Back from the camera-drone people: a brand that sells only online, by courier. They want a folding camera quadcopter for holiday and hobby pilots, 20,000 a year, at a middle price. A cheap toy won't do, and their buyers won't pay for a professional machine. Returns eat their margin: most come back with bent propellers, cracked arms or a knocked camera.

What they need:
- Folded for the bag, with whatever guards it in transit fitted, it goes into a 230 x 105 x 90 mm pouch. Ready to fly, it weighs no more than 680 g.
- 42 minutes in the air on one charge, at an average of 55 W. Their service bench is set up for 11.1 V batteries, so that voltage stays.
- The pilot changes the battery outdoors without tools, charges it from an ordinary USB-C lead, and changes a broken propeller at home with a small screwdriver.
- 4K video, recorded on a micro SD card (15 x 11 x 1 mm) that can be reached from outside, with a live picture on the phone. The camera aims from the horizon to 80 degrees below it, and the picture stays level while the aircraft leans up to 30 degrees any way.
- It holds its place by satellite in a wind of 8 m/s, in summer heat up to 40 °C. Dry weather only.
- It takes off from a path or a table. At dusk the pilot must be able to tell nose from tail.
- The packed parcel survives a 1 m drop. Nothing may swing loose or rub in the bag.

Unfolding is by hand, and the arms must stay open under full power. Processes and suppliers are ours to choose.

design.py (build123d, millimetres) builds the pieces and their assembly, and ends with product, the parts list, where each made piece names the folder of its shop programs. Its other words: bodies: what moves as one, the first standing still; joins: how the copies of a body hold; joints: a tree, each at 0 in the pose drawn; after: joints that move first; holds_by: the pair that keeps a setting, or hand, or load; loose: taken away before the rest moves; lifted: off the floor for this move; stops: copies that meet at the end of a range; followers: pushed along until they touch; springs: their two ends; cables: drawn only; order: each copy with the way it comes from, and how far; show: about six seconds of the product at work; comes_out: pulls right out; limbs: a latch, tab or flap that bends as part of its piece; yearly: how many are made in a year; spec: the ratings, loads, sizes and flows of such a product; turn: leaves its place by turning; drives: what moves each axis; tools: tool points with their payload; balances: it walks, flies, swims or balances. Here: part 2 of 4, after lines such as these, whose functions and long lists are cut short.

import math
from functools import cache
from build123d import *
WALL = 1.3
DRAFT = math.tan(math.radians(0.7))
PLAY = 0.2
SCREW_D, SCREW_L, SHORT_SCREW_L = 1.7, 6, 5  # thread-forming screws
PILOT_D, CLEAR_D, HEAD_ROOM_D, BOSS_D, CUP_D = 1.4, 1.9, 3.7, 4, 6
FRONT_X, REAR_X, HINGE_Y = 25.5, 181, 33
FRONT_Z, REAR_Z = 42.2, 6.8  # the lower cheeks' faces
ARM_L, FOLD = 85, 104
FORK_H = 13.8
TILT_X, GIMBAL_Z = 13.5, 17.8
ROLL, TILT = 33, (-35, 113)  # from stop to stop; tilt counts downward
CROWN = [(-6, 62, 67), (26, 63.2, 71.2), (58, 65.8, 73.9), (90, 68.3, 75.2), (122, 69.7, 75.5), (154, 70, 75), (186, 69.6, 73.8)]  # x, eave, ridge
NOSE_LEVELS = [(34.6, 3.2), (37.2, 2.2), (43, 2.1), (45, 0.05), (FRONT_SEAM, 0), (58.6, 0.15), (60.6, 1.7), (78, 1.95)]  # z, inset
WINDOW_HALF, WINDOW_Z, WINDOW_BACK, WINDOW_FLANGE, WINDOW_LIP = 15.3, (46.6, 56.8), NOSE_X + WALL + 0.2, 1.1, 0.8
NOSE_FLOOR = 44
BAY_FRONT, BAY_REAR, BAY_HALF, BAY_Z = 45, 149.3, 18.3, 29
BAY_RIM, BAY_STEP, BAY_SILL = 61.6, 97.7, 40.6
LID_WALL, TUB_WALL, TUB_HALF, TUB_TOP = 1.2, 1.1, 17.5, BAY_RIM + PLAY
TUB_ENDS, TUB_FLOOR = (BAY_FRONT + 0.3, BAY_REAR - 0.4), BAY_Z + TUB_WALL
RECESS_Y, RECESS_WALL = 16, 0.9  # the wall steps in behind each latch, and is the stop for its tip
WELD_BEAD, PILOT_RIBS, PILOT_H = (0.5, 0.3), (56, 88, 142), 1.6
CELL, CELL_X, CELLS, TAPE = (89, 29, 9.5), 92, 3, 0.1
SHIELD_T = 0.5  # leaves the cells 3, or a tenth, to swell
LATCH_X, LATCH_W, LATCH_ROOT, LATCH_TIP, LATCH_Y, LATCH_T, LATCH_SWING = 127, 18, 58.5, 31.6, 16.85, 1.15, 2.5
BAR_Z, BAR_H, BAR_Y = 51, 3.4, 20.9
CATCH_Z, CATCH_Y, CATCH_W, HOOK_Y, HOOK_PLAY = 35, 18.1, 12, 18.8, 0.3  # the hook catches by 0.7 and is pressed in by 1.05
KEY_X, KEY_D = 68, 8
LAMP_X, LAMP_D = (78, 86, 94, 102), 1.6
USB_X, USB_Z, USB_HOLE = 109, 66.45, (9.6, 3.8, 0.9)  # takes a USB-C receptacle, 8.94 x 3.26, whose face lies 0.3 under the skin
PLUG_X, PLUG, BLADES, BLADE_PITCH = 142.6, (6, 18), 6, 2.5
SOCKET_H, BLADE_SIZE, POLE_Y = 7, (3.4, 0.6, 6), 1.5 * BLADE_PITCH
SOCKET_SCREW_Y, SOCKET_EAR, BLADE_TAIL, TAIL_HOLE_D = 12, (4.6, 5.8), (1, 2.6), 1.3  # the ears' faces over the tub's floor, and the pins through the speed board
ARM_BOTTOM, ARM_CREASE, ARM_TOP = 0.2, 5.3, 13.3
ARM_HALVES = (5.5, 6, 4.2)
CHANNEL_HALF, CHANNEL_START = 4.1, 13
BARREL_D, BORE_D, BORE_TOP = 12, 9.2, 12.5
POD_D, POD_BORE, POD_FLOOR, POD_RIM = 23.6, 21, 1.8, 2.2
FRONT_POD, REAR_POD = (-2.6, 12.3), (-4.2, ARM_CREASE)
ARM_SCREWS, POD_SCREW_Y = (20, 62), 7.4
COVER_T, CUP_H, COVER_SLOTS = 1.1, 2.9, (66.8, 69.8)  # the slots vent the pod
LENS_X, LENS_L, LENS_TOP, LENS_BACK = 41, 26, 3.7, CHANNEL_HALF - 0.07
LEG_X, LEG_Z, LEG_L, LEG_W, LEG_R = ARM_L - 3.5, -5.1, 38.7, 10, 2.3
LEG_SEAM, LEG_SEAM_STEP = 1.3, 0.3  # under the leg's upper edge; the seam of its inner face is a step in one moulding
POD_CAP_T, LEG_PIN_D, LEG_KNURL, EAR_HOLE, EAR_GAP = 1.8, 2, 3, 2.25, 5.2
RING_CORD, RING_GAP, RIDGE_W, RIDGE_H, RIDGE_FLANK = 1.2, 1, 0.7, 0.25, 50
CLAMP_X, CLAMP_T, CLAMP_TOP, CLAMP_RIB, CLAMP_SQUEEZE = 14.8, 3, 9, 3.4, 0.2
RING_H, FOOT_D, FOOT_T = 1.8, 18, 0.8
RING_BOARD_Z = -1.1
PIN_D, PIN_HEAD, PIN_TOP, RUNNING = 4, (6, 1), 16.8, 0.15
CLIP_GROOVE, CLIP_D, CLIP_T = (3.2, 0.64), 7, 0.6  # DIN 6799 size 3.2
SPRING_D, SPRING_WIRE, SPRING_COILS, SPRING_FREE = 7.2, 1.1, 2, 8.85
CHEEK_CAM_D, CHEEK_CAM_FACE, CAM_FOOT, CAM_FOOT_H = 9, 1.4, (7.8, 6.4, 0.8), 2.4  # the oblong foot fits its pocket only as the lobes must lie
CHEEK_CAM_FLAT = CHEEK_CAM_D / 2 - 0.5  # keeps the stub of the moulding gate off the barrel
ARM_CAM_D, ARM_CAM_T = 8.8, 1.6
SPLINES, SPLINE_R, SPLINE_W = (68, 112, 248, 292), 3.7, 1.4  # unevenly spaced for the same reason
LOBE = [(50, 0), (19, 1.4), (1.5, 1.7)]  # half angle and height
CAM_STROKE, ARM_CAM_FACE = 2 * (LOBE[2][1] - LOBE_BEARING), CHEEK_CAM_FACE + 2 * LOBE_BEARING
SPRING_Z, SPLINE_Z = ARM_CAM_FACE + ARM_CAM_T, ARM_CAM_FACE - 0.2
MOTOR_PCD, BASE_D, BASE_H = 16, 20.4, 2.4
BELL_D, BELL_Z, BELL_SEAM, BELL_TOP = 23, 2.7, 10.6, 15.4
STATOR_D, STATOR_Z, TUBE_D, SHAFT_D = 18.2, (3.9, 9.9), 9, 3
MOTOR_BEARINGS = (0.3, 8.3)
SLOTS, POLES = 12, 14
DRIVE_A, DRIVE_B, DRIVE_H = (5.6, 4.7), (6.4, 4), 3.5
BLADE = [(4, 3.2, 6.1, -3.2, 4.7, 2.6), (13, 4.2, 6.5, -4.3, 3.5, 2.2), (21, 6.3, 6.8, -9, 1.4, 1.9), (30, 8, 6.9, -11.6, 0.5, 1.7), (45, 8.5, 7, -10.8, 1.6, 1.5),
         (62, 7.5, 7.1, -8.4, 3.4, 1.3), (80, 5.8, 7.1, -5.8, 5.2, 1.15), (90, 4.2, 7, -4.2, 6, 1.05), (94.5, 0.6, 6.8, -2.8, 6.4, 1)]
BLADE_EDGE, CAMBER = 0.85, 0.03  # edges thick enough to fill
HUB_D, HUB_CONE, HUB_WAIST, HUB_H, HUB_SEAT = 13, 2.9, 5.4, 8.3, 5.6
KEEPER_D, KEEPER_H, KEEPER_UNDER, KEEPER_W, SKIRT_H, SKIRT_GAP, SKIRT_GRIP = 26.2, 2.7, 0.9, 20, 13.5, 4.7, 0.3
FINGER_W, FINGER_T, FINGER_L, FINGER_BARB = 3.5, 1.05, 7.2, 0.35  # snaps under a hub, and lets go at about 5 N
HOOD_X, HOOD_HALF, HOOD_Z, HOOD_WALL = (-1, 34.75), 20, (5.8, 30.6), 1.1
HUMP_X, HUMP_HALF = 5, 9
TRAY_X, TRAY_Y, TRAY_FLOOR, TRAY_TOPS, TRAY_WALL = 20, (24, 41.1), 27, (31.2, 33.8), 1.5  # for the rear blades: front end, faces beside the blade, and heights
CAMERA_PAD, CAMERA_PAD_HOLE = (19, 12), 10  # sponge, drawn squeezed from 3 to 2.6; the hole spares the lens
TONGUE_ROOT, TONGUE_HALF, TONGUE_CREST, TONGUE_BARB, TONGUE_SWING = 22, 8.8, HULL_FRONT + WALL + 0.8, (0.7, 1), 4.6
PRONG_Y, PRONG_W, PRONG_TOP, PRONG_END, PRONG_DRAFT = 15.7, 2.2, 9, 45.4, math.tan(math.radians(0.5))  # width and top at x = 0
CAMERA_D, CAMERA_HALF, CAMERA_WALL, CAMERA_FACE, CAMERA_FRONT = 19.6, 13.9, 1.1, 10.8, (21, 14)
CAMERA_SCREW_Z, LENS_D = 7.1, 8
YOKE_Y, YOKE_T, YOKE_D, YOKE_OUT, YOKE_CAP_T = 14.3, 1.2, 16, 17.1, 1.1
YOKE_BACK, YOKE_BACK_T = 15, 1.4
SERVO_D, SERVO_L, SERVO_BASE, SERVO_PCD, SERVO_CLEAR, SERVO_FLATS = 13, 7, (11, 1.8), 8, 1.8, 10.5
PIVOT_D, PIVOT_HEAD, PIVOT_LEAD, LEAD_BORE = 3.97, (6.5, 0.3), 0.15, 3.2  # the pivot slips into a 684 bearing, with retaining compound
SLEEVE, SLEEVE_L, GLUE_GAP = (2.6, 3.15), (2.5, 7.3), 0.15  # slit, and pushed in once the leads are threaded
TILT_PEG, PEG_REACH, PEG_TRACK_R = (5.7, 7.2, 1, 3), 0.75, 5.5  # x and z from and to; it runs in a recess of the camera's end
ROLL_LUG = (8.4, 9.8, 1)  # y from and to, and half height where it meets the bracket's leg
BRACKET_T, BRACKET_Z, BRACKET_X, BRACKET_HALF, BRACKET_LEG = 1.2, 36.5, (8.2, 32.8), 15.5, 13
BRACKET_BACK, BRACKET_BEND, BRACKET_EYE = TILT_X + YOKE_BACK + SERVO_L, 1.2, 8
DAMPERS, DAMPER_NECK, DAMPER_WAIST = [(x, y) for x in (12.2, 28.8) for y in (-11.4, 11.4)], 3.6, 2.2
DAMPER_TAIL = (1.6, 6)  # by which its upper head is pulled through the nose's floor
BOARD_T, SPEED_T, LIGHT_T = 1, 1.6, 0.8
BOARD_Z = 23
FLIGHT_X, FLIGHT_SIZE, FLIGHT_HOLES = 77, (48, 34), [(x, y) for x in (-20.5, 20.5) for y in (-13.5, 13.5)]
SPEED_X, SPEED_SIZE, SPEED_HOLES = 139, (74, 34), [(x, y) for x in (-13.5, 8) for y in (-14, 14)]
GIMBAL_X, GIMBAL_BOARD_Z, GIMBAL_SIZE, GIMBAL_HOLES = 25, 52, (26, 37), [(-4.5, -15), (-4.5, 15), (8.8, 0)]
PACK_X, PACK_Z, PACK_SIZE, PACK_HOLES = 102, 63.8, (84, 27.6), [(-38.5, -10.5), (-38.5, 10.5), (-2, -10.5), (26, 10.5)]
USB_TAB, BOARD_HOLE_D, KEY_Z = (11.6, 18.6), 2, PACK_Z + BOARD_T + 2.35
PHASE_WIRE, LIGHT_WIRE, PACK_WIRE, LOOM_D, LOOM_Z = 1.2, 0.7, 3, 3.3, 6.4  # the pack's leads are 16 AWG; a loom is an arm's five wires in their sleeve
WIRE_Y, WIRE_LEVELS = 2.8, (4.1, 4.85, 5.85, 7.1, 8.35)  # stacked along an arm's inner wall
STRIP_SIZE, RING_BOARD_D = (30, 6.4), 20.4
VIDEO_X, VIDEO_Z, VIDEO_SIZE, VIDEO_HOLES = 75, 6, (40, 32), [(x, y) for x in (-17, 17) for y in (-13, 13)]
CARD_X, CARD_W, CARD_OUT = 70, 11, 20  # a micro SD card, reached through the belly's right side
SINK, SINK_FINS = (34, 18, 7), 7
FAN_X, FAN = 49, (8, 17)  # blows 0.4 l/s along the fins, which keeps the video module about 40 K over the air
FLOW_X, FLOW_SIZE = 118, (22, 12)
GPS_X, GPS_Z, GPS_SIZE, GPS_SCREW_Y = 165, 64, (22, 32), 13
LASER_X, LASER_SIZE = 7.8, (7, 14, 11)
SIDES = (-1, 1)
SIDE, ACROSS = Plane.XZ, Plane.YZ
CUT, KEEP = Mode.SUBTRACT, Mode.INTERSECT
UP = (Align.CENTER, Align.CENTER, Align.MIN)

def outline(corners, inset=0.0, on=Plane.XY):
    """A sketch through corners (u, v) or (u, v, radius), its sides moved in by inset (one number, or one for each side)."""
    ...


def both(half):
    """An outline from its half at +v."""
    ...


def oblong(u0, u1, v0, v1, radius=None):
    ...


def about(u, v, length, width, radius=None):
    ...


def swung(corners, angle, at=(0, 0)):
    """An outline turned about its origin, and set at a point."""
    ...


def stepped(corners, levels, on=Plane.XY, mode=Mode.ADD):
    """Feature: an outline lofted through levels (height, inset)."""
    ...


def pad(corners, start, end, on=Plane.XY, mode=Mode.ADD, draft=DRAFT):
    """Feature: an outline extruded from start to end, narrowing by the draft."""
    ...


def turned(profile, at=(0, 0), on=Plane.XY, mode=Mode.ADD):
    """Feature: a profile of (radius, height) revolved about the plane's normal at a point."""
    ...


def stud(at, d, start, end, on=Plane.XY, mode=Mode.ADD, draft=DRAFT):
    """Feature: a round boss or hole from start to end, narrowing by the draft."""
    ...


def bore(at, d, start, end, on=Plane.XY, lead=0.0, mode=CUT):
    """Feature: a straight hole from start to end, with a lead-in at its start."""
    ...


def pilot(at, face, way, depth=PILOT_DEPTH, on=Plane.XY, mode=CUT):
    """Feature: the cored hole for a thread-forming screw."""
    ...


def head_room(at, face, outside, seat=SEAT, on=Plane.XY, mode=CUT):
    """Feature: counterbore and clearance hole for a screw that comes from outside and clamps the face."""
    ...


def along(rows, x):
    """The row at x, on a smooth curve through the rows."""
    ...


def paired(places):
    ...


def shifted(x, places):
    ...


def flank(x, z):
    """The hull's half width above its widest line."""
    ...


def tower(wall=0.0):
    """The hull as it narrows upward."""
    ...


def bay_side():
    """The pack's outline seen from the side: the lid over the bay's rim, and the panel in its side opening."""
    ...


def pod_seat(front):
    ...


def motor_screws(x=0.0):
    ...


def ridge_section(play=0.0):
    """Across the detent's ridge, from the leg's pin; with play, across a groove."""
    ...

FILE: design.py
@cache
def make_leg():
    """A channel with two ears, folded along -x from its pin."""
    under_arm = ARM_BOTTOM - LEG_Z - 1.4
    with BuildPart() as leg:
        side_view = [(LEG_R, -LEG_R, LEG_R - 0.05), (LEG_R, LEG_R, LEG_R - 0.05), (-9.5, LEG_R), (-11.9, under_arm), (-LEG_L, under_arm - 0.3, 0.6), (-LEG_L - 0.3, -LEG_R + 1, 0.6), (-11.5, -LEG_R + 0.6), (-9.5, -LEG_R)]
        pad(side_view, -LEG_W, LEG_W, SIDE, draft=0)
        plan = both([(-LEG_L - 1, 3.4), (-11.5, LEG_W / 2), (LEG_R + 1, LEG_W / 2)])
        stepped(plan, [(z, abs(z) * DRAFT) for z in (-3, 0, 5)], mode=KEEP)
        with BuildPart(mode=CUT):
            seam = [(2.2 - LEG_L, under_arm - 0.3 - LEG_SEAM), (-12.4, under_arm - LEG_SEAM), (-10, LEG_R - LEG_SEAM), (-2, 1.5), (LEG_R + 0.5, 1.5)]
            pad([*seam, (LEG_R + 0.5, 5), (2.15 - LEG_L, 5)], -LEG_W, LEG_W, SIDE, draft=0)
            stepped(plan, [(z, LEG_SEAM_STEP + z * DRAFT) for z in (0, 5)], mode=CUT)
        pad(both([(-LEG_L + 1.4, 2.1), (-11.5, LEG_W / 2 - 1.4), (-4.5, LEG_W / 2 - 1.4)]), LEG_R + 3, -LEG_R + 2, mode=CUT)
        with BuildPart(mode=CUT):
            stepped(oblong(-3.2, LEG_R + 1, -EAR_GAP / 2, EAR_GAP / 2), [(z, -abs(z) * DRAFT) for z in (-3, 0, 5)])
            stepped(ridge_section(), [(z, abs(z) * DRAFT) for z in (-3, 0, 5)], mode=CUT)
        bore((0, 0), EAR_HOLE, -LEG_W / 2, LEG_W / 2, SIDE, lead=0.25)
    return leg.part


@cache
def make_strip_lens():
    """Lies in the front arm's outer wall, which is toward -y here; its flange stands on the arm's cover."""
    with BuildPart() as lens:
        pad([(-LENS_L / 2, ARM_BOTTOM - 0.3), (LENS_L / 2, ARM_BOTTOM - 0.3), (LENS_L / 2, LENS_TOP, 1), (-LENS_L / 2, LENS_TOP, 1)], LENS_BACK, ARM_HALVES[1] + 0.1, SIDE)
        pad(oblong(-LENS_L / 2 - 1.2, LENS_L / 2 + 1.2, ARM_BOTTOM + COVER_T, LENS_TOP + 1.2), LENS_BACK, LENS_BACK - 1, SIDE)
    return lens.part


@cache
def make_ring_lens():
    """Closes a rear pod, and clamps its light board."""
    bottom, pod = REAR_POD[0], (ARM_L, 0)
    radius = POD_D / 2 - 0.5
    with BuildPart() as lens:
        turned([(0, bottom - RING_H), (radius - 1.4, bottom - RING_H), (radius, bottom - 0.5), (radius, bottom), (POD_BORE / 2 - 0.1, bottom), (POD_BORE / 2 - 0.12, bottom + 1),
                (POD_BORE / 2 - 1.2, bottom + 1), (POD_BORE / 2 - 1.3, bottom - RING_H + 1.2), (0, bottom - RING_H + 1.2)], pod)
        with BuildPart():
            pad(oblong(ARM_L - POD_D / 2, ARM_L - POD_BORE / 2 + 0.7, -CHANNEL_HALF + 0.5, CHANNEL_HALF - 0.5), bottom, RING_BOARD_Z - LIGHT_T - 0.1)
            stud(pod, 2 * radius, bottom, RING_BOARD_Z, mode=KEEP)
        for side in SIDES:
            stud((ARM_L, side * POD_SCREW_Y), CUP_D - 0.2, bottom - 1, RING_BOARD_Z - LIGHT_T)
            head_room((ARM_L, side * POD_SCREW_Y), RING_BOARD_Z - LIGHT_T, bottom - RING_H)
    return lens.part


def clamp_outline():
    thin, thick = (CLAMP_RIB - d * (1 - CLAMP_SQUEEZE) for d in (LIGHT_WIRE, PHASE_WIRE))
    foot, back = ARM_BOTTOM + COVER_T, 0.05 - CHANNEL_HALF
    return [(back, foot), (thin, foot), (thin, WIRE_LEVELS[1] + 0.1), (thick, WIRE_LEVELS[2] - 0.4), (thick, CLAMP_TOP), (back + 0.45, CLAMP_TOP), (back, ARM_CREASE + 1)]


def make_wire_clamp():
    """A rubber block that squeezes the wires against a rib in the arm, ahead of the hinge."""
    with BuildPart() as clamp:
        extrude(outline(clamp_outline()), CLAMP_T)
    return clamp.part


def make_foot():
    with BuildPart() as foot:
        Cylinder(FOOT_D / 2, FOOT_T, align=UP)
    return foot.part


# Hinge detent: a spring presses a cam that slides in the arm's splines against a cam that is keyed in the lower cheek
def pin_profile():
    """The pin as it is headed."""
    under, (head, thick) = -CAM_FOOT_H, PIN_HEAD
    return [(0, under - thick), (head / 2 - 0.2, under - thick), (head / 2, under - thick + 0.2), (head / 2, under), (PIN_D / 2, under), (PIN_D / 2, PIN_TOP - 0.4), (PIN_D / 2 - 0.4, PIN_TOP), (0, PIN_TOP)]


def make_hinge_pin():
    top = FORK_H + CLIP_T
    with BuildPart() as pin:
        turned(pin_profile())
        turned(oblong(CLIP_GROOVE[0] / 2, PIN_D, top - CLIP_GROOVE[1], top), mode=CUT)
    return pin.part


def lobes(face, way):
    """Two pointed lobes with screw-shaped ramps, standing on a cam's face."""
    sector = lambda half: [(r * math.cos(math.radians(a)), r * math.sin(math.radians(a))) for r, a in ((1.5, -half), (8, -half), (8, half), (1.5, half))]
    with BuildPart() as pair:
        loft([outline(sector(half), on=Plane.XY.offset(face + way * height)) for half, height in LOBE], ruled=True)
        add(pair.part.rotate(Axis.Z, 180))
        turned(oblong(PIN_D / 2 + 0.35, ARM_CAM_D / 2 - 0.1, face - 2, face + 2), mode=KEEP)
    return pair.part


@cache
def make_arm_cam():
    with BuildPart() as cam:
        stud((0, 0), ARM_CAM_D, SPRING_Z, ARM_CAM_FACE)
        add(lobes(ARM_CAM_FACE, -1))
        for angle in SPLINES:
            pad(swung(oblong(SPLINE_R, BORE_D, -SPLINE_W / 2 + 0.02, SPLINE_W / 2 - 0.02), angle), ARM_CAM_FACE, SPRING_Z, mode=CUT)
        bore((0, 0), PIN_D + PLAY, ARM_CAM_FACE, SPRING_Z, lead=0.15)
    return cam.part


@cache
def make_cheek_cam():
    """Its round is the barrel's lower journal."""
    with BuildPart() as cam:
        stud((0, 0), CHEEK_CAM_D, 0, CHEEK_CAM_FACE)
        pad(oblong(-CHEEK_CAM_D, CHEEK_CAM_D, CHEEK_CAM_FLAT, CHEEK_CAM_D), 0, CHEEK_CAM_FACE, mode=CUT)
        stepped(about(0, 0, *CAM_FOOT), [(0, 0), (0.35 - CAM_FOOT_H, 0.03), (-CAM_FOOT_H, 0.35)])
        add(lobes(CHEEK_CAM_FACE, 1))
        bore((0, 0), PIN_D + 0.1, -CAM_FOOT_H, CHEEK_CAM_FACE, lead=0.2)
    return cam.part


def make_hinge_spring():
    with BuildPart() as spring:
        Cylinder(SPRING_D / 2, BORE_TOP - SPRING_Z, align=UP)
        Cylinder(SPRING_D / 2 - SPRING_WIRE, BORE_TOP - SPRING_Z, align=UP, mode=CUT)
    return spring.part


# Rotor motor, bought: base, stator and bearings stand still; cap, flux ring and magnets turn
def make_motor_base():
    with BuildPart() as base:
        turned([(3.5, 0), (BASE_D / 2, 0), (BASE_D / 2, BASE_H), (TUBE_D / 2, BASE_H), (TUBE_D / 2, MOTOR_BEARINGS[1] + 3), (3.5, MOTOR_BEARINGS[1] + 3), (3.5, MOTOR_BEARINGS[1]),
                (2.9, MOTOR_BEARINGS[1]), (2.9, MOTOR_BEARINGS[0] + 3), (3.5, MOTOR_BEARINGS[0] + 3)])
        with Locations(*motor_screws()):
            Cylinder(1, BASE_H, align=UP, mode=CUT)
        pad(oblong(-BASE_D, -6, -2.8, 2.8), 0, BASE_H, mode=CUT, draft=0)
    return base.part


def teeth(root, tip, width, shoe):
    """Sketch of a stator lamination."""
    with BuildSketch() as iron:
        Circle(tip)
        Circle(tip - 0.7, mode=CUT)
        with PolarLocations(tip, SLOTS, 180 / SLOTS):
            Rectangle(2, 2 * math.pi * tip / SLOTS - shoe, mode=CUT)
        with PolarLocations((root + tip - 0.4) / 2, SLOTS):
            Rectangle(tip - root - 0.4, width)
        Circle(root + 0.9)
        Circle(root, mode=CUT)
    return iron.sketch


def make_motor_stator():
    with BuildPart() as stack:
        extrude(Pos(Z=STATOR_Z[0]) * teeth(TUBE_D / 2, STATOR_D / 2, 1.3, 3.6), STATOR_Z[1] - STATOR_Z[0])
    return stack.part


def make_motor_winding():
    low, high = STATOR_Z
    with BuildPart() as coil:
        pad(about(0, (low + high) / 2, 2.8, high - low + 2, 0.9), 5.6, 8.2, ACROSS, draft=-0.15)
        pad(about(0, (low + high) / 2, 1.3, high - low), 5, 9, ACROSS, CUT, 0)
    with BuildPart() as winding:
        turned(oblong(5.1, 6, low - 1.2, low - 0.4))
        with PolarLocations(0, SLOTS):
            add(coil.part)
    return winding.part

@cache
def make_motor_cap(drive):
    """The bell's vented cap with its shaft, its clip and the drive boss for one hand of propeller."""
    radius = BELL_D / 2
    with BuildPart() as cap:
        turned([(0, -1.2), (SHAFT_D / 2, -1.2), (SHAFT_D / 2, -0.3), (2.1, -0.3), (2.1, MOTOR_BEARINGS[0]), (SHAFT_D / 2, MOTOR_BEARINGS[0]), (SHAFT_D / 2, MOTOR_BEARINGS[1] + 3), (2.1, MOTOR_BEARINGS[1] + 3),
                (2.1, 12), (4, 12.6), (radius - 1.6, BELL_TOP - 1.6), (radius - 0.8, BELL_TOP - 2.6), (radius - 0.8, BELL_SEAM), (radius - 0.1, BELL_SEAM), (radius, BELL_SEAM + 0.15), (radius, BELL_TOP - 0.8),
                (radius - 0.7, BELL_TOP - 0.7), (radius - 0.8, BELL_TOP), (drive[0] / 2, BELL_TOP), (drive[0] / 2, BELL_TOP + DRIVE_H), (0, BELL_TOP + DRIVE_H)])
        with BuildSketch(Plane.XY.offset(BELL_SEAM)):
            Circle(radius - 1.7)
            Circle(4.9, mode=CUT)
            with PolarLocations(radius / 2, 4, 45):
                Rectangle(radius, 1.8, mode=CUT)
        extrude(amount=6, mode=CUT)
        for side in SIDES:
            pad(about(0, side * (drive[1] / 2 + 1), 6, 2), BELL_TOP, BELL_TOP + DRIVE_H, mode=CUT, draft=0)
        bore((0, 0), 2.5, BELL_TOP + DRIVE_H, BELL_TOP - 2)
    return cap.part


def make_motor_ring():
    with BuildPart() as ring:
        turned([(BELL_D / 2 - 0.8, BELL_Z), (BELL_D / 2, BELL_Z), (BELL_D / 2, BELL_SEAM - 0.15), (BELL_D / 2 - 0.1, BELL_SEAM), (BELL_D / 2 - 0.8, BELL_SEAM)])
    return ring.part


def make_motor_magnets():
    """Fourteen poles on their spacer ring."""
    outside, inside = BELL_D / 2 - 0.8, STATOR_D / 2 + 0.3
    with BuildPart() as magnets:
        turned(oblong(inside, outside, STATOR_Z[0] - 0.3, BELL_SEAM - 0.1))
        with PolarLocations(outside - 0.5, POLES):
            Box(3, 1, STATOR_Z[1], align=UP, mode=CUT)
    return magnets.part


def bearing_ring(inside, outside, width):
    with BuildPart() as ring:
        turned(oblong(inside / 2, outside / 2, 0, width))
    return ring.part


# Propellers
def blade_section(r):
    """Points along the blade's mean line at radius r, from the leading edge, each with half the thickness there."""
    _, y0, z0, y1, z1, thick = along(BLADE, r)
    shares = [k / 6 for k in range(7)]
    fullness = (0, 0.86, 1, 0.93, 0.72, 0.42, 0)
    return [(Vector(r, y0 + (y1 - y0) * s, z0 + (z1 - z0) * s + 4 * CAMBER * (y0 - y1) * s * (1 - s)), (BLADE_EDGE + (thick - BLADE_EDGE) * f) / 2) for s, f in zip(shares, fullness)]


def blade_stations():
    return [BLADE[0][0] + (BLADE[-1][0] - BLADE[0][0]) * k / 22 for k in range(23)]


@cache
def propeller_for(drive):
    """Turns anticlockwise, seen from above. Its hub fits only the given boss."""
    with BuildPart() as blade:
        sections = []
        for r in blade_stations():
            back, face = ([p + Vector(0, 0, way * half) for p, half in blade_section(r)] for way in (1, -1))
            skins = [Edge.make_spline(points, parameters=list(range(7))) for points in (back, face[::-1])]
            sections.append(Face(Wire([skins[0], Edge.make_line(back[-1], face[-1]), skins[1], Edge.make_line(face[0], back[0])])))
        loft(sections)
    with BuildPart() as propeller:
        radius = HUB_D / 2
        turned([(0, 0), (4.5, 0), (4.6, 1), (radius - 0.06, HUB_CONE), (radius, HUB_WAIST), (radius - 0.06, HUB_H - 0.9), (radius - 1.2, HUB_H), (0, HUB_H)])
        with PolarLocations(0, 2):
            add(blade.part)
        with BuildPart(mode=CUT):
            bore((0, 0), drive[0] + RUNNING, 0, DRIVE_H + 0.2, lead=0.3, mode=Mode.ADD)
            pad(about(0, 0, 8, drive[1] + RUNNING), 0, DRIVE_H + 0.2, mode=KEEP, draft=0)
            turned([(0, DRIVE_H), (1.4, DRIVE_H), (1.4, HUB_SEAT), (2.75, HUB_SEAT), (2.85, HUB_H), (0, HUB_H)])
    return propeller.part


def make_propeller_a():
    return propeller_for(DRIVE_A)


def make_propeller_b():
    return mirror(propeller_for(DRIVE_B), SIDE)


def finger_section():
    """The keeper's finger on the inner side of the +y hub, as (y, z); its barb lies under the hub's cone."""
    face, under = HINGE_Y - HUB_D / 2 - 0.05, HUB_CONE - HUB_H
    crest = face + FINGER_BARB + 0.05
    return [(face + 1, KEEPER_UNDER + 0.1), (face + 1, 0), (face, 0), (face, under + 0.1), (crest, under - 0.35), (crest - 0.01, under - 0.6), (face - 0.35, -FINGER_L), (face - FINGER_T + 0.05, -FINGER_L), (face - FINGER_T - 0.05, KEEPER_UNDER + 0.1)]


@cache
def make_keeper():
    """Lies on both front hubs, each between a skirt on the outside of its bell and a snap finger. z = 0 is the hubs' top."""
    radius, grip = KEEPER_D / 2, BELL_D / 2 - SKIRT_GRIP
    with BuildPart() as keeper:
        cap = (0, HINGE_Y)
        turned([(0, 0), (HUB_D / 2, 0), (HUB_D / 2 + 0.2, KEEPER_UNDER), (grip - 0.12, KEEPER_UNDER), (grip - 0.1, 0), (radius - 0.05, 0), (radius, KEEPER_UNDER), (radius - 0.02, KEEPER_H - 1), (radius - 1, KEEPER_H), (radius - 2.6, KEEPER_H), (radius - 3, KEEPER_H - 0.5), (0, KEEPER_H - 0.5)], cap)
        with BuildPart():
            turned([(grip - 0.1, 0), (radius - 0.05, 0), (radius - 0.3, -SKIRT_H), (grip + 0.7, -SKIRT_H), (grip + 0.05, -SKIRT_H + 1.8)], cap)
            pad(oblong(-20, 20, HINGE_Y + SKIRT_GAP, 60), 0, -SKIRT_H, mode=KEEP)
        with BuildPart():
            pad(oblong(-KEEPER_W / 2, KEEPER_W / 2, -1, HINGE_Y), KEEPER_UNDER, KEEPER_H - 0.3)
            stud(cap, 2 * radius - 3, 0, KEEPER_H, mode=CUT, draft=0)
        with BuildPart():
            pad(finger_section(), -FINGER_W, FINGER_W, ACROSS, draft=0)
            pad(about(0, HINGE_Y, FINGER_W + 0.1, KEEPER_D), KEEPER_UNDER + 0.1, -FINGER_L, mode=KEEP)
        pad(about(0, HINGE_Y - 19, 7.5, 3, 0.6), KEEPER_H, KEEPER_H - 0.7, mode=CUT)
        arrow = [(-6.5, 0), (-2, -3.5), (-2, -1.4), (6.5, -1.4), (6.5, 1.4), (-2, 1.4), (-2, 3.5)]
        pad([(x, HINGE_Y + y) for x, y in arrow], KEEPER_H, KEEPER_H - 0.8, mode=CUT, draft=0)
        split(bisect_by=SIDE, keep=Keep.BOTTOM)
        mirror(about=SIDE)
    return keeper.part


@cache
def hood(wall=0.0):
    front, back = HOOD_X
    with BuildPart() as body:
        for corners, start in ((oblong(-HOOD_HALF, HOOD_HALF, *HOOD_Z, 3.5), front), (oblong(-HUMP_HALF, HUMP_HALF, HOOD_Z[1] - 8, NOSE_LEVELS[0][0] - 0.1, 2.5), HUMP_X)):
            nose_end = [(start + wall + 3 * (1 - math.sin(a)), wall + 0.4 + 2 * (1 - math.cos(a))) for a in map(math.radians, (0, 30, 60, 90))]
            stepped(corners, [(back + wall, wall), *nose_end], ACROSS)
    return body.part


def tray_section(side):
    """Across the tray for one rear blade, from inside the hood's wall outward."""
    (inner, outer), (low, high), floor, thick, root = TRAY_Y, TRAY_TOPS, TRAY_FLOOR, TRAY_WALL, HOOD_HALF - 0.6
    section = [(root, floor - thick), (outer + thick, floor - thick), (outer + thick, high), (outer, high), (outer, floor), (inner, floor), (inner, low), (inner - thick, low), (inner - thick, floor), (root, floor)]
    return [(side * y, z) for y, z in section]


def tongue_slot(side):
    return [(TONGUE_ROOT, side * (TONGUE_HALF + 0.2)), (HOOD_X[1], side * TONGUE_HALF), (HOOD_X[1], side * (TONGUE_HALF + 1.4)), (TONGUE_ROOT, side * (TONGUE_HALF + 1.2))]


@cache
def make_camera_cover():
    """Slides on from the front. Two prongs carry it between frame and belly, a sprung tongue clicks in behind the belly's front wall, four rails cradle the yoke, and two trays hold the rear blades."""
    floor, rim = HOOD_Z[0], HOOD_X[1]
    prong = lambda side, bottom: oblong(side * (PRONG_Y - PRONG_W / 2), side * (PRONG_Y + PRONG_W / 2), bottom, PRONG_TOP)
    with BuildPart() as room:
        add(hood(HOOD_WALL))
        for side in SIDES:
            pad(prong(side, floor - 1), 0, rim + 2, ACROSS, CUT, PRONG_DRAFT)
            for way in SIDES:
                rail = oblong(side * (YOKE_Y + 0.55), side * (YOKE_OUT - 0.55), GIMBAL_Z + way * (YOKE_D / 2 + 0.1), GIMBAL_Z + way * 14)
                stepped(rail, [(0, 0), (TILT_X + 2, 0.19), (TILT_X + 4, [0.8, 0.22, 0.22, 0.22])], ACROSS, CUT)
    with BuildPart() as cover:
        add(hood())
        add(room.part, mode=CUT)
        (back, barb), tip = TONGUE_BARB, TONGUE_CREST + 2.2
        hook = [(TONGUE_CREST - back, floor), (TONGUE_CREST, floor - barb), (TONGUE_CREST + 0.3, floor - barb), (tip, floor + 0.15), (tip, floor + 0.7)]
        pad([(rim, floor), *hook, (rim, floor + HOOD_WALL)], -TONGUE_HALF, TONGUE_HALF, SIDE, draft=0)
        for side in SIDES:
            stepped(prong(side, floor - rim * PRONG_DRAFT), [(x, x * PRONG_DRAFT + lead) for x, lead in ((rim, 0), (PRONG_END - 0.8, 0), (PRONG_END, 0.3))], ACROSS)
            pad(tongue_slot(side), floor - 1, floor + 2, mode=CUT, draft=0)
            pad(tray_section(side), rim, TRAY_X, ACROSS)
    return cover.part


def make_camera_pad():
    """Glued in the camera cover, it presses on the rim of the camera's face. In its place."""
    start, end = HOOD_X[0] + HOOD_WALL, TILT_X - CAMERA_FACE
    with BuildPart() as cushion:
        pad(about(0, GIMBAL_Z, *CAMERA_PAD), start, end, ACROSS, draft=0)
        bore((0, GIMBAL_Z), CAMERA_PAD_HOLE, start, end, ACROSS)
    return cushion.part


# Gimbal, about the crossing of its axes. The tilt motor is on the left, the hollow pivot on the right.
BACKWARD = Plane(origin=(0, 0, 0), x_dir=(1, 0, 0), z_dir=(0, 1, 0))  # along +y; v is -z
RIB_Y = YOKE_Y - SERVO_L + 0.8
BEARING_Y = (CAMERA_HALF - 5, CAMERA_HALF - 1)
PIVOT_L = YOKE_Y + YOKE_T - BEARING_Y[0]


def ridged(corners):
    """Feature: a rib or boss in the camera's room, which is thinnest at the joint face."""
    stepped(corners, [(x, -abs(x) * DRAFT) for x in (-12, 0, 12)], ACROSS, CUT)


@cache
def camera_case(front):
    """The front or back half of the camera's case, parted at x = 0."""
    radius, inside = CAMERA_D / 2, CAMERA_D / 2 - CAMERA_WALL
    low, high = BEARING_Y
    with BuildPart() as room:
        # Ribs key the motor's rotor by its flats and seat the bearing
        turned([(0, -CAMERA_HALF), (inside - 2.1, -CAMERA_HALF), (inside, -CAMERA_HALF + 2.1), (inside, CAMERA_HALF - 2.1), (inside - 2.1, CAMERA_HALF), (0, CAMERA_HALF)], on=BACKWARD)
        for ends in ((-15, -YOKE_Y + SERVO_BASE[1]), (-RIB_Y - 1.4, -RIB_Y), (low - 1, low + 0.8), (high - 1, 15)):
            ridged(oblong(*ends, -10, 10))
        if front:
            pad(about(0, 0, 12, 10, 1), 0, -CAMERA_FACE + 1.5, ACROSS)
        for side in SIDES:
            ridged(oblong(-CUP_D / 2, CUP_D / 2, side * (CAMERA_SCREW_Z - (2 if front else 3)), side * 10))
        turned([(0, low - 2), (3.7, low - 2), (3.7, low - 0.1), (4.5 + GLUE_GAP / 2, low - 0.1), (4.5 + GLUE_GAP / 2, high + 0.1), (3.7, high + 0.1), (3.7, 15), (0, 15)], on=BACKWARD)
        bore((0, 0), SERVO_BASE[0] + 0.8, -15, -YOKE_Y + SERVO_BASE[1] + 0.3, BACKWARD, mode=Mode.ADD)
        with BuildPart():
            bore((0, 0), SERVO_D + GLUE_GAP, -RIB_Y - 1.7, -RIB_Y + 0.3, BACKWARD, mode=Mode.ADD)
            pad(about(0, 0, 20, 40), -(SERVO_FLATS + GLUE_GAP) / 2, (SERVO_FLATS + GLUE_GAP) / 2, mode=KEEP, draft=0)
    with BuildPart() as case:
        turned([(0, -CAMERA_HALF), (YOKE_D / 2, -CAMERA_HALF), (radius, -CAMERA_HALF + 1.6), (radius, CAMERA_HALF - 1.6), (YOKE_D / 2, CAMERA_HALF), (0, CAMERA_HALF)], on=BACKWARD)
        if front:
            stepped(about(0, 0, *CAMERA_FRONT, 3.5), [(-3, -0.6), (-CAMERA_FACE + 0.7, 0), (-CAMERA_FACE, 0.7)], ACROSS)
        pad(about(0, 0, 2 * CAMERA_HALF, 24), 0, -12 if front else 12, ACROSS, KEEP)
        add(room.part, mode=CUT)
    return case.part


@cache
def make_camera_front():
    with BuildPart() as half:
        add(camera_case(True))
        pad(about(0, 0, CAMERA_FRONT[0] - 4.5, CAMERA_FRONT[1] - 4.5, 2), -CAMERA_FACE, -CAMERA_FACE + 0.4, ACROSS, CUT, 0.5)
        bore((0, 0), LENS_D + GLUE_GAP, -CAMERA_FACE, -5, ACROSS)
        # The notch in which the way of the yoke's peg ends: its floor is the lower stop
        floor = swung([TILT_PEG[1:3]], -TILT[1])[0][0]
        pad(oblong(CAMERA_HALF - PEG_REACH - 0.15, CAMERA_HALF + 1, -CAMERA_D, 0.2 - PEG_TRACK_R), 0, floor - 0.06, ACROSS, CUT)
        for side in SIDES:
            pilot((0, side * CAMERA_SCREW_Z), 0, -1, 4.2, ACROSS)
    return half.part


@cache
def make_camera_back():
    with BuildPart() as half:
        add(camera_case(False))
        with BuildPart(mode=CUT):
            # The track of the yoke's peg: its roof is the upper stop, and it runs on into the front half's notch
            roof = swung([TILT_PEG[1::2]], -TILT[0])[0][1]
            pad(oblong(CAMERA_HALF - PEG_REACH - 0.15, CAMERA_HALF + 1, -CAMERA_D, roof - 0.05), 0, CAMERA_D, ACROSS, draft=-DRAFT)
            bore((0, 0), 2 * PEG_TRACK_R, 0, CAMERA_HALF + 2, BACKWARD)
        for side in SIDES:
            head_room((0, side * CAMERA_SCREW_Z), 0, CAMERA_D / 2, on=ACROSS)
    return half.part


def make_camera_module():
    """Sensor board with gyroscope, holder and lens, bought."""
    with BuildPart() as module:
        pad(about(0, 0, 11.6, 9.6, 1), 0, -3.5, ACROSS, draft=0)
        turned([(0, -3.5), (4.6, -3.5), (4.6, -CAMERA_FACE + 1.5), (LENS_D / 2, -CAMERA_FACE + 1.5), (LENS_D / 2, -CAMERA_FACE + 0.1), (3, -CAMERA_FACE + 0.1), (2.2, -CAMERA_FACE + 0.9), (0, -CAMERA_FACE + 0.4)], on=ACROSS)
    return module.part


@cache
def yoke_holes():
    """The screws' holes, the pivot's seat, and the leads' ways through both motors and out of both arms."""
    inner, back = YOKE_Y - 0.2, YOKE_BACK - YOKE_BACK_T - 0.2
    with BuildPart() as holes:
        for at, d in [((0, 0), LEAD_BORE)] + [(at, SERVO_CLEAR) for at in servo_holes()]:
            bore(at, d, -YOKE_OUT, -inner, BACKWARD, mode=Mode.ADD)
            bore(at, d, YOKE_BACK, back, ACROSS, mode=Mode.ADD)
        bore((0, 0), PIVOT_D + GLUE_GAP, YOKE_OUT, inner, BACKWARD, mode=Mode.ADD)
        for side in SIDES:
            pad(oblong(5.5, 10.6, -1, 1), side * YOKE_OUT, side * (YOKE_Y - 1.2), BACKWARD)
    return holes.part


@cache
def make_yoke():
    radius = YOKE_D / 2
    with BuildPart() as yoke:
        stepped(both([(-radius - 1, YOKE_OUT), (YOKE_BACK, YOKE_OUT, 7)]), [(z, abs(z) * DRAFT) for z in (-radius, 0, radius)])
        stepped(both([(-radius - 2, YOKE_Y), (YOKE_BACK - YOKE_BACK_T, YOKE_Y, 4.5)]), [(z, -abs(z) * DRAFT) for z in (-radius, 0, radius)], mode=CUT)
        with BuildPart(mode=KEEP):
            pad([(0, -radius), (YOKE_BACK + 1, -5.5), (YOKE_BACK + 1, 5.5), (0, radius)], -20, 20, SIDE, draft=0)
            bore((0, 0), YOKE_D, -20, 20, SIDE, mode=Mode.ADD)
        for side in SIDES:
            bore((0, 0), YOKE_D - 2.4, side * YOKE_OUT, side * (YOKE_Y + YOKE_T), BACKWARD)
        # The tilt's peg, and two lugs that meet the edges of the bracket's leg at the ends of the roll
        pad(oblong(*TILT_PEG[:2], CAMERA_HALF - PEG_REACH, YOKE_Y + 0.3), TILT_PEG[2] - 0.1, TILT_PEG[3])
        leg, half = YOKE_BACK + SERVO_L, ROLL_LUG[2]
        for side in SIDES:
            with BuildPart():
                pad(both([(YOKE_BACK - 0.5, 2.7), (leg - 0.3, half), (leg + BRACKET_T, half)]), -12, 12, SIDE, draft=0)
                stepped(oblong(0, leg + BRACKET_T, side * ROLL_LUG[0], side * ROLL_LUG[1]), [(z, abs(z) * DRAFT) for z in (-3, 0, 3)], mode=KEEP)
        add(yoke_holes(), mode=CUT)
    return yoke.part


def make_yoke_cap():
    """Along z, from the yoke's outer face."""
    radius = YOKE_D / 2
    with BuildPart() as cap:
        turned([(0, 0.2), (radius - 2.3, 0.1), (radius - 2.3, -0.9), (radius - 1.3, -0.9), (radius - 1.23, 0), (radius, 0), (radius - 0.02, 0.5), (radius - 0.8, YOKE_CAP_T), (0, YOKE_CAP_T + 0.15)])
        pad(oblong(3.5, radius, -3.2, 3.2), -1, 0, mode=CUT, draft=0)
    return cap.part


def make_tilt_pivot():
    """Hollow, for the camera's lead. Its head bears on z = 0."""
    with BuildPart() as pivot:
        turned([(LEAD_BORE / 2, -PIVOT_L), (PIVOT_D / 2 - PIVOT_LEAD, -PIVOT_L), (PIVOT_D / 2, -PIVOT_L + PIVOT_LEAD), (PIVOT_D / 2, 0), (PIVOT_HEAD[0] / 2, 0), (PIVOT_HEAD[0] / 2, PIVOT_HEAD[1]), (LEAD_BORE / 2, PIVOT_HEAD[1])])
    return pivot.part


def servo_holes():
    return [(side * SERVO_PCD / 2, 0) for side in SIDES]


def make_gimbal_stator():
    """Base, bearing tube and wound stack of a bought gimbal motor, from its mounting face."""
    with BuildPart() as stator:
        turned([(LEAD_BORE / 2, 0), (SERVO_BASE[0] / 2, 0), (SERVO_BASE[0] / 2, SERVO_BASE[1]), (2.6, SERVO_BASE[1]), (2.6, 4.9), (2.03, 4.9), (2.03, 1), (LEAD_BORE / 2, 1)])
        extrude(Pos(Z=2.4) * teeth(2.3, 4.7, 0.9, 1.9), 2)
        with Locations(*servo_holes()):
            Cylinder(0.8, SERVO_BASE[1] + 0.6, align=UP, mode=CUT)
    return stator.part


def make_gimbal_rotor():
    """Its bell with magnets and hollow shaft; two flats and two tapped holes drive the load."""
    radius = SERVO_D / 2
    with BuildPart() as rotor:
        turned([(LEAD_BORE / 2, 1.1), (2, 1.1), (2, 5.1), (4.9, 5.1), (4.9, SERVO_BASE[1] + 0.1), (radius, SERVO_BASE[1] + 0.1), (radius, SERVO_L), (LEAD_BORE / 2, SERVO_L)])
        for side in SIDES:
            pad(about(0, side * (SERVO_FLATS / 2 + 1), SERVO_D, 2), SERVO_L - 2.3, SERVO_L, mode=CUT, draft=0)
        with Locations(*[(x, y, 5.1) for x, y in servo_holes()]):
            Cylinder(0.8, 2, align=UP, mode=CUT)
    return rotor.part


def bracket_plate():
    """The plate's outline up to the bend, on its +y side."""
    return [(BRACKET_X[0], BRACKET_HALF, 3), (BRACKET_X[1], BRACKET_HALF, 3), (BRACKET_X[1], BRACKET_LEG / 2, 0.8), (BRACKET_BACK - BRACKET_BEND, BRACKET_LEG / 2)]


def make_gimbal_bracket():
    """Hangs on the dampers; its leg carries the roll motor. In its place."""
    inner = BRACKET_BACK - BRACKET_BEND
    with BuildPart() as bracket:
        with BuildSketch(Plane.XY.offset(BRACKET_Z)):
            add(outline(both(bracket_plate())))
            with Locations(*DAMPERS):
                Circle(DAMPER_NECK / 2, mode=CUT)
            with Locations((sum(BRACKET_X) / 2, 0)):
                Circle(BRACKET_EYE / 2, mode=CUT)
        extrude(amount=BRACKET_T)
        bend = outline(about(0, BRACKET_Z + BRACKET_T / 2, BRACKET_LEG, BRACKET_T), on=ACROSS.offset(inner))
        revolve(bend, Axis((inner, 0, BRACKET_Z - BRACKET_BEND), (0, 1, 0)), 90)
        with BuildSketch(ACROSS.offset(BRACKET_BACK)):
            with Locations((0, GIMBAL_Z)):
                Rectangle(BRACKET_LEG, BRACKET_Z - BRACKET_BEND - GIMBAL_Z, align=(Align.CENTER, Align.MIN))
                Circle(BRACKET_LEG / 2)
                Circle(LEAD_BORE / 2, mode=CUT)
                with Locations(*servo_holes()):
                    Circle(SERVO_CLEAR / 2, mode=CUT)
        extrude(amount=BRACKET_T)
    return bracket.part


def make_damper():
    """Silicone of 30 Shore A, with a stud at each end. On four waists the gimbal's 25 g ring at 57 Hz, under the rotors' 105. z = 0 is the bracket's top."""
    gap, neck = NOSE_FLOOR - BRACKET_Z - BRACKET_T, DAMPER_NECK / 2
    end = lambda plate: [(neck + 0.6, -plate - 0.4), (neck + 0.6, -plate), (neck, -plate), (neck, 0), (neck + 1, 0), (neck + 1, 0.7), (DAMPER_WAIST / 2, 1.1, 0.5)]
    tail, top = DAMPER_TAIL[0] / 2, gap + WALL + DAMPER_TAIL[1]
    with BuildPart() as damper:
        turned([(0, -BRACKET_T - 1.3), (neck - 0.4, -BRACKET_T - 1.3), *end(BRACKET_T), *[(r, gap - z, *blend) for r, z, *blend in reversed(end(WALL))], (tail, gap + WALL + 2.4), (tail, top, 0.4), (0, top)])
    return damper.part


# Pack, in its place: tub and lid are welded all round by ultrasound
def tub_plan(beyond=0.0):
    """The seam's outline, with a recess for each latch."""
    front, rear, start, end = TUB_ENDS[0] - beyond, TUB_ENDS[1] + beyond, LATCH_X - LATCH_W / 2 - 0.6, LATCH_X + LATCH_W / 2 + 0.6
    return both([(front, TUB_HALF, 2), (start, TUB_HALF), (start, RECESS_Y), (end, RECESS_Y), (end, TUB_HALF), (rear, TUB_HALF, 2)])


def tub_walls(share=1.0, more=0.0):
    """The insets of the plan's sides, by a share of their walls."""
    return [share * (RECESS_WALL if abs(a[1]) == abs(b[1]) == RECESS_Y else TUB_WALL) + more for a, b in zip(tub_plan(), tub_plan()[1:] + tub_plan()[:1])]


def usb_notch(wider=0.0):
    return about(USB_X, -TUB_HALF + 0.5, USB_TAB[0] + wider, 2.4)


@cache
def weld_bead():
    """The energy director on the tub's rim, drawn as it has sunk into the lid."""
    width, height = WELD_BEAD
    with BuildPart() as bead:
        stepped(tub_plan(), [(TUB_TOP, tub_walls(0.5, -width / 2)), (TUB_TOP + height, tub_walls(0.5, -0.05))])
        stepped(tub_plan(), [(TUB_TOP, tub_walls(0.5, width / 2)), (TUB_TOP + height, tub_walls(0.5, 0.05))], mode=CUT)
    return bead.part


@cache
def make_pack_lid():
    with BuildPart() as room:
        add(tower(LID_WALL))
        pad(oblong(BAY_FRONT + 1, BAY_REAR - 1, -30, 30), 30, 80, mode=KEEP)
        with BuildPart(mode=CUT):
            # The wall that meets the tub's rim, notched for the USB-C receptacle, with ribs that pilot the tub
            pad(tub_plan(), TUB_TOP, 80, draft=-DRAFT)
            stepped(tub_plan(), [(TUB_TOP, tub_walls()), (80, tub_walls(more=DRAFT * (80 - TUB_TOP)))], mode=CUT)
            pad(usb_notch(0.4), TUB_TOP, PACK_Z + BOARD_T + 0.1, mode=CUT)
            pad(about(USB_X, -TUB_HALF + 0.5, USB_HOLE[0], 2.2), PACK_Z, USB_Z + USB_HOLE[1] / 2, mode=CUT)
            for x, y in paired([(x, TUB_HALF - TUB_WALL - 0.6) for x in PILOT_RIBS]):
                stepped(about(x, y, 1.1, 1.1), [(76, -0.18), (TUB_TOP - PILOT_H + 0.6, 0), (TUB_TOP - PILOT_H, 0.25)])
                pad(about(x, y * 1.03, 1, 1), TUB_TOP, 76, draft=-DRAFT)
        with BuildPart(mode=CUT):
            for at in shifted(PACK_X, PACK_HOLES):
                stud(at, BOSS_D + 0.3, 80, PACK_Z + BOARD_T)
            # Ribs that locate the latches' roots
            for x, y in paired([(LATCH_X + side * (LATCH_W / 2 - 0.3), BAY_HALF + 1.4) for side in SIDES]):
                pad(about(x, y, 1.2, 3.4), 76, LATCH_ROOT)
    with BuildPart() as lid:
        add(tower())
        with BuildPart(mode=KEEP):
            stepped(bay_side(), [(-30, PLAY), (30, PLAY)], SIDE)
            pad(oblong(BAY_FRONT + PLAY - 0.3, BAY_REAR - PLAY + 0.2, -30, 30), BAY_SILL, 80, mode=KEEP)
        add(room.part, mode=CUT)
        with BuildPart(mode=CUT):
            # The end wall stops at the tub's rim
            pad(oblong(BAY_REAR - 4, BAY_REAR + 2, -BAY_HALF - 0.25, BAY_HALF + 0.25), 30, TUB_TOP, draft=0)
            add(weld_bead())
            pad(about(LATCH_X, BAR_Z, LATCH_W + 0.6, BAR_H + 0.8, 0.8), -25, 25, SIDE, draft=0)
            pad(about(USB_X, USB_Z, *USB_HOLE), BAY_HALF, 25, SIDE, draft=0)
            for x in LAMP_X:
                bore((x, 0), LAMP_D + 0.25, 70, 80, mode=Mode.ADD)
            bore((KEY_X, 0), KEY_D + 0.3, 70, 80, mode=Mode.ADD)
        with BuildPart(mode=CUT):
            for at in shifted(PACK_X, PACK_HOLES):
                pilot(at, PACK_Z + BOARD_T, 1, mode=Mode.ADD)
    return lid.part


@cache
def make_pack_tub():
    fall = lambda z: DRAFT * (TUB_TOP - z)
    with BuildPart() as tub:
        stepped(tub_plan(), [(TUB_TOP, 0), (BAY_Z + 0.6, fall(BAY_Z + 0.6)), (BAY_Z, fall(BAY_Z) + 0.45)])
        stepped(tub_plan(), [(TUB_TOP, tub_walls()), (TUB_FLOOR, tub_walls(more=fall(TUB_FLOOR)))], mode=CUT)
        add(weld_bead())
        # A tongue that closes the lid's notch, a wall between the cells and the socket, and the socket's bosses
        for width, top in ((USB_TAB[0], PACK_Z - 1.3), (USB_TAB[0] - 4.6, PACK_Z - 0.1)):
            pad(about(USB_X, TUB_WALL / 2 - TUB_HALF, width, TUB_WALL), TUB_TOP, top)
        pad(about(PLUG_X - PLUG[0] / 2 - 0.6, 0, 1.1, PLUG[1] + 2), TUB_FLOOR - 0.1, TUB_FLOOR + SOCKET_H + 0.5)
        for at in paired([(PLUG_X, SOCKET_SCREW_Y)]):
            stud(at, BOSS_D + 0.1, TUB_FLOOR - 0.1, TUB_FLOOR + SOCKET_EAR[0])
            pilot(at, TUB_FLOOR + SOCKET_EAR[0], -1, SOCKET_EAR[0])
        pad(about(PLUG_X, 0, PLUG[0] - 1.2, PLUG[1] - 1.6), BAY_Z, TUB_FLOOR, mode=CUT, draft=0)
    return tub.part


@cache
def make_pack_latch():
    """A leaf with finger bar and hook, on the +y side, about x = 0. Its root is welded inside the lid."""
    outer, root, hook = LATCH_Y + LATCH_T, flank(LATCH_X, LATCH_ROOT + 2) - LID_WALL, CATCH_Z - HOOK_PLAY
    with BuildPart() as latch:
        stepped(oblong(-LATCH_W / 2, LATCH_W / 2, LATCH_TIP, TUB_TOP - PLAY, 1), [(-LATCH_Y, 0), (-LATCH_Y - 0.45, 0.01), (-outer, [1.2, 0.02, 0.02, 0.02])], SIDE)
        pad(oblong(-LATCH_W / 2 + 1, LATCH_W / 2 - 1, LATCH_ROOT, LATCH_ROOT + 2.7), -outer, -root, SIDE)
        stepped(about(0, BAR_Z, LATCH_W - 0.2, BAR_H, 0.8), [(-outer, 0), (-BAR_Y + 0.5, 0.05), (-BAR_Y, 0.5)], SIDE)
        pad([(outer, hook), (HOOK_Y, hook), (HOOK_Y, hook - 0.5), (outer, LATCH_TIP + 1.2)], -CATCH_W / 2 + 0.5, CATCH_W / 2 - 0.5, ACROSS, draft=0)
    return latch.part


def ridge(x):
    return along(CROWN, x)[2]


def make_power_key():
    """Silicone. Four thin legs stand on the board and keep its stout stem 0.3 over the switch, which closes in 0.25 more, at about 4 N."""
    top, board, radius = ridge(KEY_X) - 0.1, PACK_Z + BOARD_T, KEY_D / 2
    shoulder = top - LID_WALL - 0.4
    with BuildPart() as key:
        turned([(0, KEY_Z), (2.1, KEY_Z), (2.3, shoulder - 1), (radius - 0.4, shoulder - 1), (radius - 0.3, board), (radius + 0.8, board), (radius + 0.8, shoulder),
                (radius, shoulder), (radius, top - 0.3), (radius - 0.4, top), (0, top)])
        for u in SIDES:
            for v in SIDES:
                stud((u * radius * 0.8, v * radius * 0.8), 4.8, board, shoulder - 1.2, mode=CUT, draft=0)
    return key.part


def make_light_guide():
    """Four rods on a bar that bridges the level lights."""
    board = PACK_Z + BOARD_T
    with BuildPart() as guide:
        pad(oblong(LAMP_X[0] - 4, LAMP_X[-1] + 4, -1.6, 1.6, 0.5), board + 1.4, board + 3.6)
        for x in (LAMP_X[0] - 3.2, sum(LAMP_X) / len(LAMP_X), LAMP_X[-1] + 3.2):
            pad(about(x, 0, 1.3, 2.8), board + 1.4, board)
        for x in LAMP_X:
            shoulder = ridge(x) - LID_WALL - 0.1
            turned([(0, board + 3.6), (1.35, board + 3.6), (1.25, shoulder), (LAMP_D / 2, shoulder), (LAMP_D / 2 - 0.02, ridge(x) - 0.25), (0, ridge(x) - 0.25)], (x, 0))
    return guide.part


def block(length, width, height, radius=0.8):
    with BuildPart() as box:
        extrude(outline(about(0, 0, length, width, radius)), height)
    return box.part


def blade_row():
    return [(0, (k - (BLADES - 1) / 2) * BLADE_PITCH) for k in range(BLADES)]


def make_cell_shield():
    """Keeps the board's leads and screws off the cells."""
    return block(*CELL[:2], SHIELD_T, 1.5)


def make_socket_contact():
    """One pole: three pairs of leaves on a bridge, sprung a little closer than their blades are thick."""
    length, thick, _ = BLADE_SIZE
    inner = [(thick / 2 + 0.15, SOCKET_H - 0.2), (thick / 2 - 0.03, 2.2), (thick / 2 + 0.25, 1)]
    leaf = inner + [(y + 0.25, z) for y, z in reversed(inner)]
    with BuildPart() as contact:
        pad(about(0, 0, length, 2 * BLADE_PITCH + 1.6), SOCKET_H - 0.3, SOCKET_H, draft=0)
        for k in (-1, 0, 1):
            for side in SIDES:
                pad([(k * BLADE_PITCH + side * y, z) for y, z in leaf], -length / 2, length / 2, ACROSS, draft=0)
    return contact.part

def make_pack_socket():
    length, thick, _ = BLADE_SIZE
    with BuildPart() as socket:
        add(block(*PLUG, SOCKET_H))
        pad(about(0, 0, PLUG[0] - 1, 2 * SOCKET_SCREW_Y + BOSS_D + 0.6, 2), *SOCKET_EAR, draft=0)
        for side in SIDES:
            bore((0, side * SOCKET_SCREW_Y), CLEAR_D, *SOCKET_EAR)
            pad(about(0, side * POLE_Y, length, 2 * BLADE_PITCH + 1.8), 0.8, SOCKET_H, mode=CUT, draft=0)
            stepped(about(0, side * POLE_Y, length + 0.4, 2 * BLADE_PITCH + thick + 0.4), [(0, -0.5), (0.7, 0), (SOCKET_H - 1, 0)], mode=CUT)
    return socket.part


@cache
def make_plug_blades():
    """One pole: three blades on a foot. Their pins are soldered through the speed board, and they reach through the bay's floor."""
    length, thick, reach = BLADE_SIZE
    top = BAY_Z - BOARD_Z + reach
    with BuildPart() as blades:
        pad(about(0, 0, length, 2 * BLADE_PITCH + thick), 0, thick, draft=0)
        for k in (-1, 0, 1):
            stepped(about(0, k * BLADE_PITCH, length, thick), [(thick, 0), (top - 0.6, 0), (top, 0.2)])
            pad(about(0, k * BLADE_PITCH, BLADE_TAIL[0], thick), 0, -BLADE_TAIL[1], draft=0)
    return blades.part


def make_pack_plug():
    with BuildPart() as plug:
        add(block(*PLUG, BAY_Z - BOARD_Z - 0.2))
        with Locations(*paired([(0, POLE_Y)])):
            add(make_plug_blades(), mode=CUT)
    return plug.part


# Boards, bare, about their middles
def board(size, holes, thick=BOARD_T):
    with BuildPart() as plate:
        with BuildSketch():
            add(outline(size))
            if holes:
                with Locations(*holes):
                    Circle(BOARD_HOLE_D / 2, mode=CUT)
        extrude(amount=thick)
    return plate.part


def plain(size, radius=1.5):
    return about(0, 0, *size, radius)


def pack_board_outline():
    x, (length, width) = USB_X - PACK_X, PACK_SIZE
    return [(-length / 2, -width / 2, 1.5), (x - USB_TAB[0] / 2, -width / 2, 1), (x - USB_TAB[0] / 2, -USB_TAB[1], 1), (x + USB_TAB[0] / 2, -USB_TAB[1], 1), (x + USB_TAB[0] / 2, -width / 2, 1),
            (length / 2, -width / 2, 1.5), (length / 2, width / 2, 1.5), (-length / 2, width / 2, 1.5)]


def ring_board_outline():
    """A round board with a flat where its lead comes down."""
    return about(0.9, 0, RING_BOARD_D - 2.8, RING_BOARD_D, 8.7)


RING_HOLES = [(0, side * POD_SCREW_Y) for side in SIDES]


def make_flight_board():
    return board(plain(FLIGHT_SIZE), FLIGHT_HOLES)


def make_speed_board():
    with BuildPart() as plate:
        add(board(plain(SPEED_SIZE), SPEED_HOLES, SPEED_T))
        for at in shifted(PLUG_X - SPEED_X, blade_row()):
            bore(at, TAIL_HOLE_D, 0, SPEED_T)
    return plate.part


def make_gimbal_board():
    return board(plain(GIMBAL_SIZE), GIMBAL_HOLES)


def make_pack_board():
    return board(pack_board_outline(), PACK_HOLES)


def make_strip_board():
    return board(plain(STRIP_SIZE, 0.5), [], LIGHT_T)


def make_ring_board():
    return board(ring_board_outline(), RING_HOLES, LIGHT_T)


def sink_section():
    _, width, height = SINK
    pitch = (width - 1) / (SINK_FINS - 1)
    corners = [(-width / 2, 0), (width / 2, 0)]
    for k in range(SINK_FINS):
        y = width / 2 - k * pitch
        corners += [(y, height), (y - 1, height)] + ([(y - 1, 1.4), (y - pitch, 1.4)] if k < SINK_FINS - 1 else [])
    return corners


def make_heat_sink():
    with BuildPart() as sink:
        extrude(outline(sink_section(), on=ACROSS), SINK[0] / 2, both=True)
    return sink.part


# Bought modules
VIDEO_H = 3.2


def make_video_module():
    """Its board, the shield over its chips, and the push-push holder with its memory card."""
    with BuildPart() as module:
        add(board(plain(VIDEO_SIZE), VIDEO_HOLES))
        add(block(SINK[0] + 2, SINK[1] + 2, VIDEO_H))
        pad(about(CARD_X - VIDEO_X, CARD_OUT - 9.5, CARD_W + 3, 15), 0, -1.8, draft=0)
        pad(about(CARD_X - VIDEO_X, CARD_OUT - 7.5, CARD_W, 15, 0.8), -0.5, -1.3, draft=0)
    return module.part


def make_gps_module():
    """Patch antenna above, receiver below; z = 0 is the board's top."""
    with BuildPart() as module:
        with Locations((0, 0, -BOARD_T)):
            add(board(plain(GPS_SIZE), [(0, side * GPS_SCREW_Y) for side in SIDES]))
        add(block(18, 18, 4, 2))
        pad(about(0, 0, 16, 14), -BOARD_T, -BOARD_T - 2.5, draft=0)
    return module.part


def make_fan():
    """Frame, struts and rotor in one, about its axis, which lies along x."""
    depth, side = FAN
    with BuildPart() as fan:
        pad(about(0, 0, side, side, 1), -depth / 2, depth / 2, ACROSS, draft=0)
        bore((0, 0), side - 1.2, -depth / 2, depth / 2, ACROSS)
        stud((0, 0), 8, depth / 2, 0.5 - depth / 2, ACROSS, draft=0)
        for k in range(4):
            pad(swung(oblong(0, side / 2, -0.5, 0.5), 45 + 90 * k), depth / 2 - 1, depth / 2, ACROSS, draft=0)
        for k in range(7):
            loft([outline(swung(oblong(3.5, side / 2 - 1, -0.3, 0.3), 360 * k / 7 + twist), on=ACROSS.offset(x)) for x, twist in ((1 - depth / 2, 0), (depth / 2 - 2, 35))], ruled=True)
    return fan.part


def make_flow_sensor():
    with BuildPart() as sensor:
        add(block(*FLOW_SIZE, 3.5))
        stud((0, 0), 6, 0, -1, draft=0.2)
    return sensor.part


def make_laser_module():
    with BuildPart() as module:
        add(block(*LASER_SIZE))
        for side in SIDES:
            stud((side * 2.6, sum(WINDOW_Z) / 2 - NOSE_FLOOR - WALL), 4, -LASER_SIZE[0] / 2, -LASER_SIZE[0] / 2 - 1.2, ACROSS, draft=0)
    return module.part


# Standard parts
def pan_screw(d, length, head, height, point):
    with BuildPart() as screw:
        turned([(0, -length), (point[0] / 2, -length), (d / 2, -length + point[1]), (d / 2, 0), (head / 2, 0), (head / 2, height * 0.55), (head * 0.33, height), (0, height)])
        with BuildSketch(Plane.XY.offset(height)):
            Rectangle(head * 0.55, head * 0.14)
            Rectangle(head * 0.14, head * 0.55)
        extrude(amount=-height * 0.6, mode=CUT)
    return screw.part


def tapping_screw(length):
    return pan_screw(SCREW_D, length, 3.2, 1.4, (0.3, 1.36))


def make_leg_pin():
    # The knurl is 2.2 over its crests, and is drawn at its mean size
    with BuildPart() as pin:
        radius, knurl = LEG_PIN_D / 2, (LEG_W - LEG_KNURL) / 2
        half = [(0, 0), (radius - 0.2, 0), (radius, 0.2), (radius, knurl - 0.1), (radius + 0.05, knurl)]
        turned(half + [(r, LEG_W - z) for r, z in reversed(half)])
    return pin.part


def make_friction_ring():
    with BuildPart() as ring:
        Torus((LEG_PIN_D + RING_CORD) / 2, RING_CORD / 2)
    return ring.part


def make_hinge_clip():
    with BuildPart() as clip:
        turned(oblong(CLIP_GROOVE[0] / 2, CLIP_D / 2, 0, CLIP_T))
        pad(both([(0, 1.35), (1.6, 1.35), (CLIP_D / 2, 1.7)]), 0, CLIP_T, mode=CUT, draft=0)
    return clip.part


# Places. The four corners are numbered 1 front left, 2 front right, 3 rear left, 4 rear right.
CORNERS = [(True, -1), (True, 1), (False, -1), (False, 1)]
CORNER_NAMES = ["front left", "front right", "rear left", "rear right"]
FLIP = Rot(180, 0, 0)
HINGES = [Pos(FRONT_X, side * HINGE_Y, FRONT_Z) if front else Pos(REAR_X, side * HINGE_Y, REAR_Z) * Rot(Z=180) for front, side in CORNERS]
OPENS = [side if front else -side for front, side in CORNERS]  # about +z; it is also the sign of y on the arm's outer side
MOTORS = [hinge * Pos(ARM_L, 0, pod_seat(front)) for hinge, (front, _) in zip(HINGES, CORNERS)]
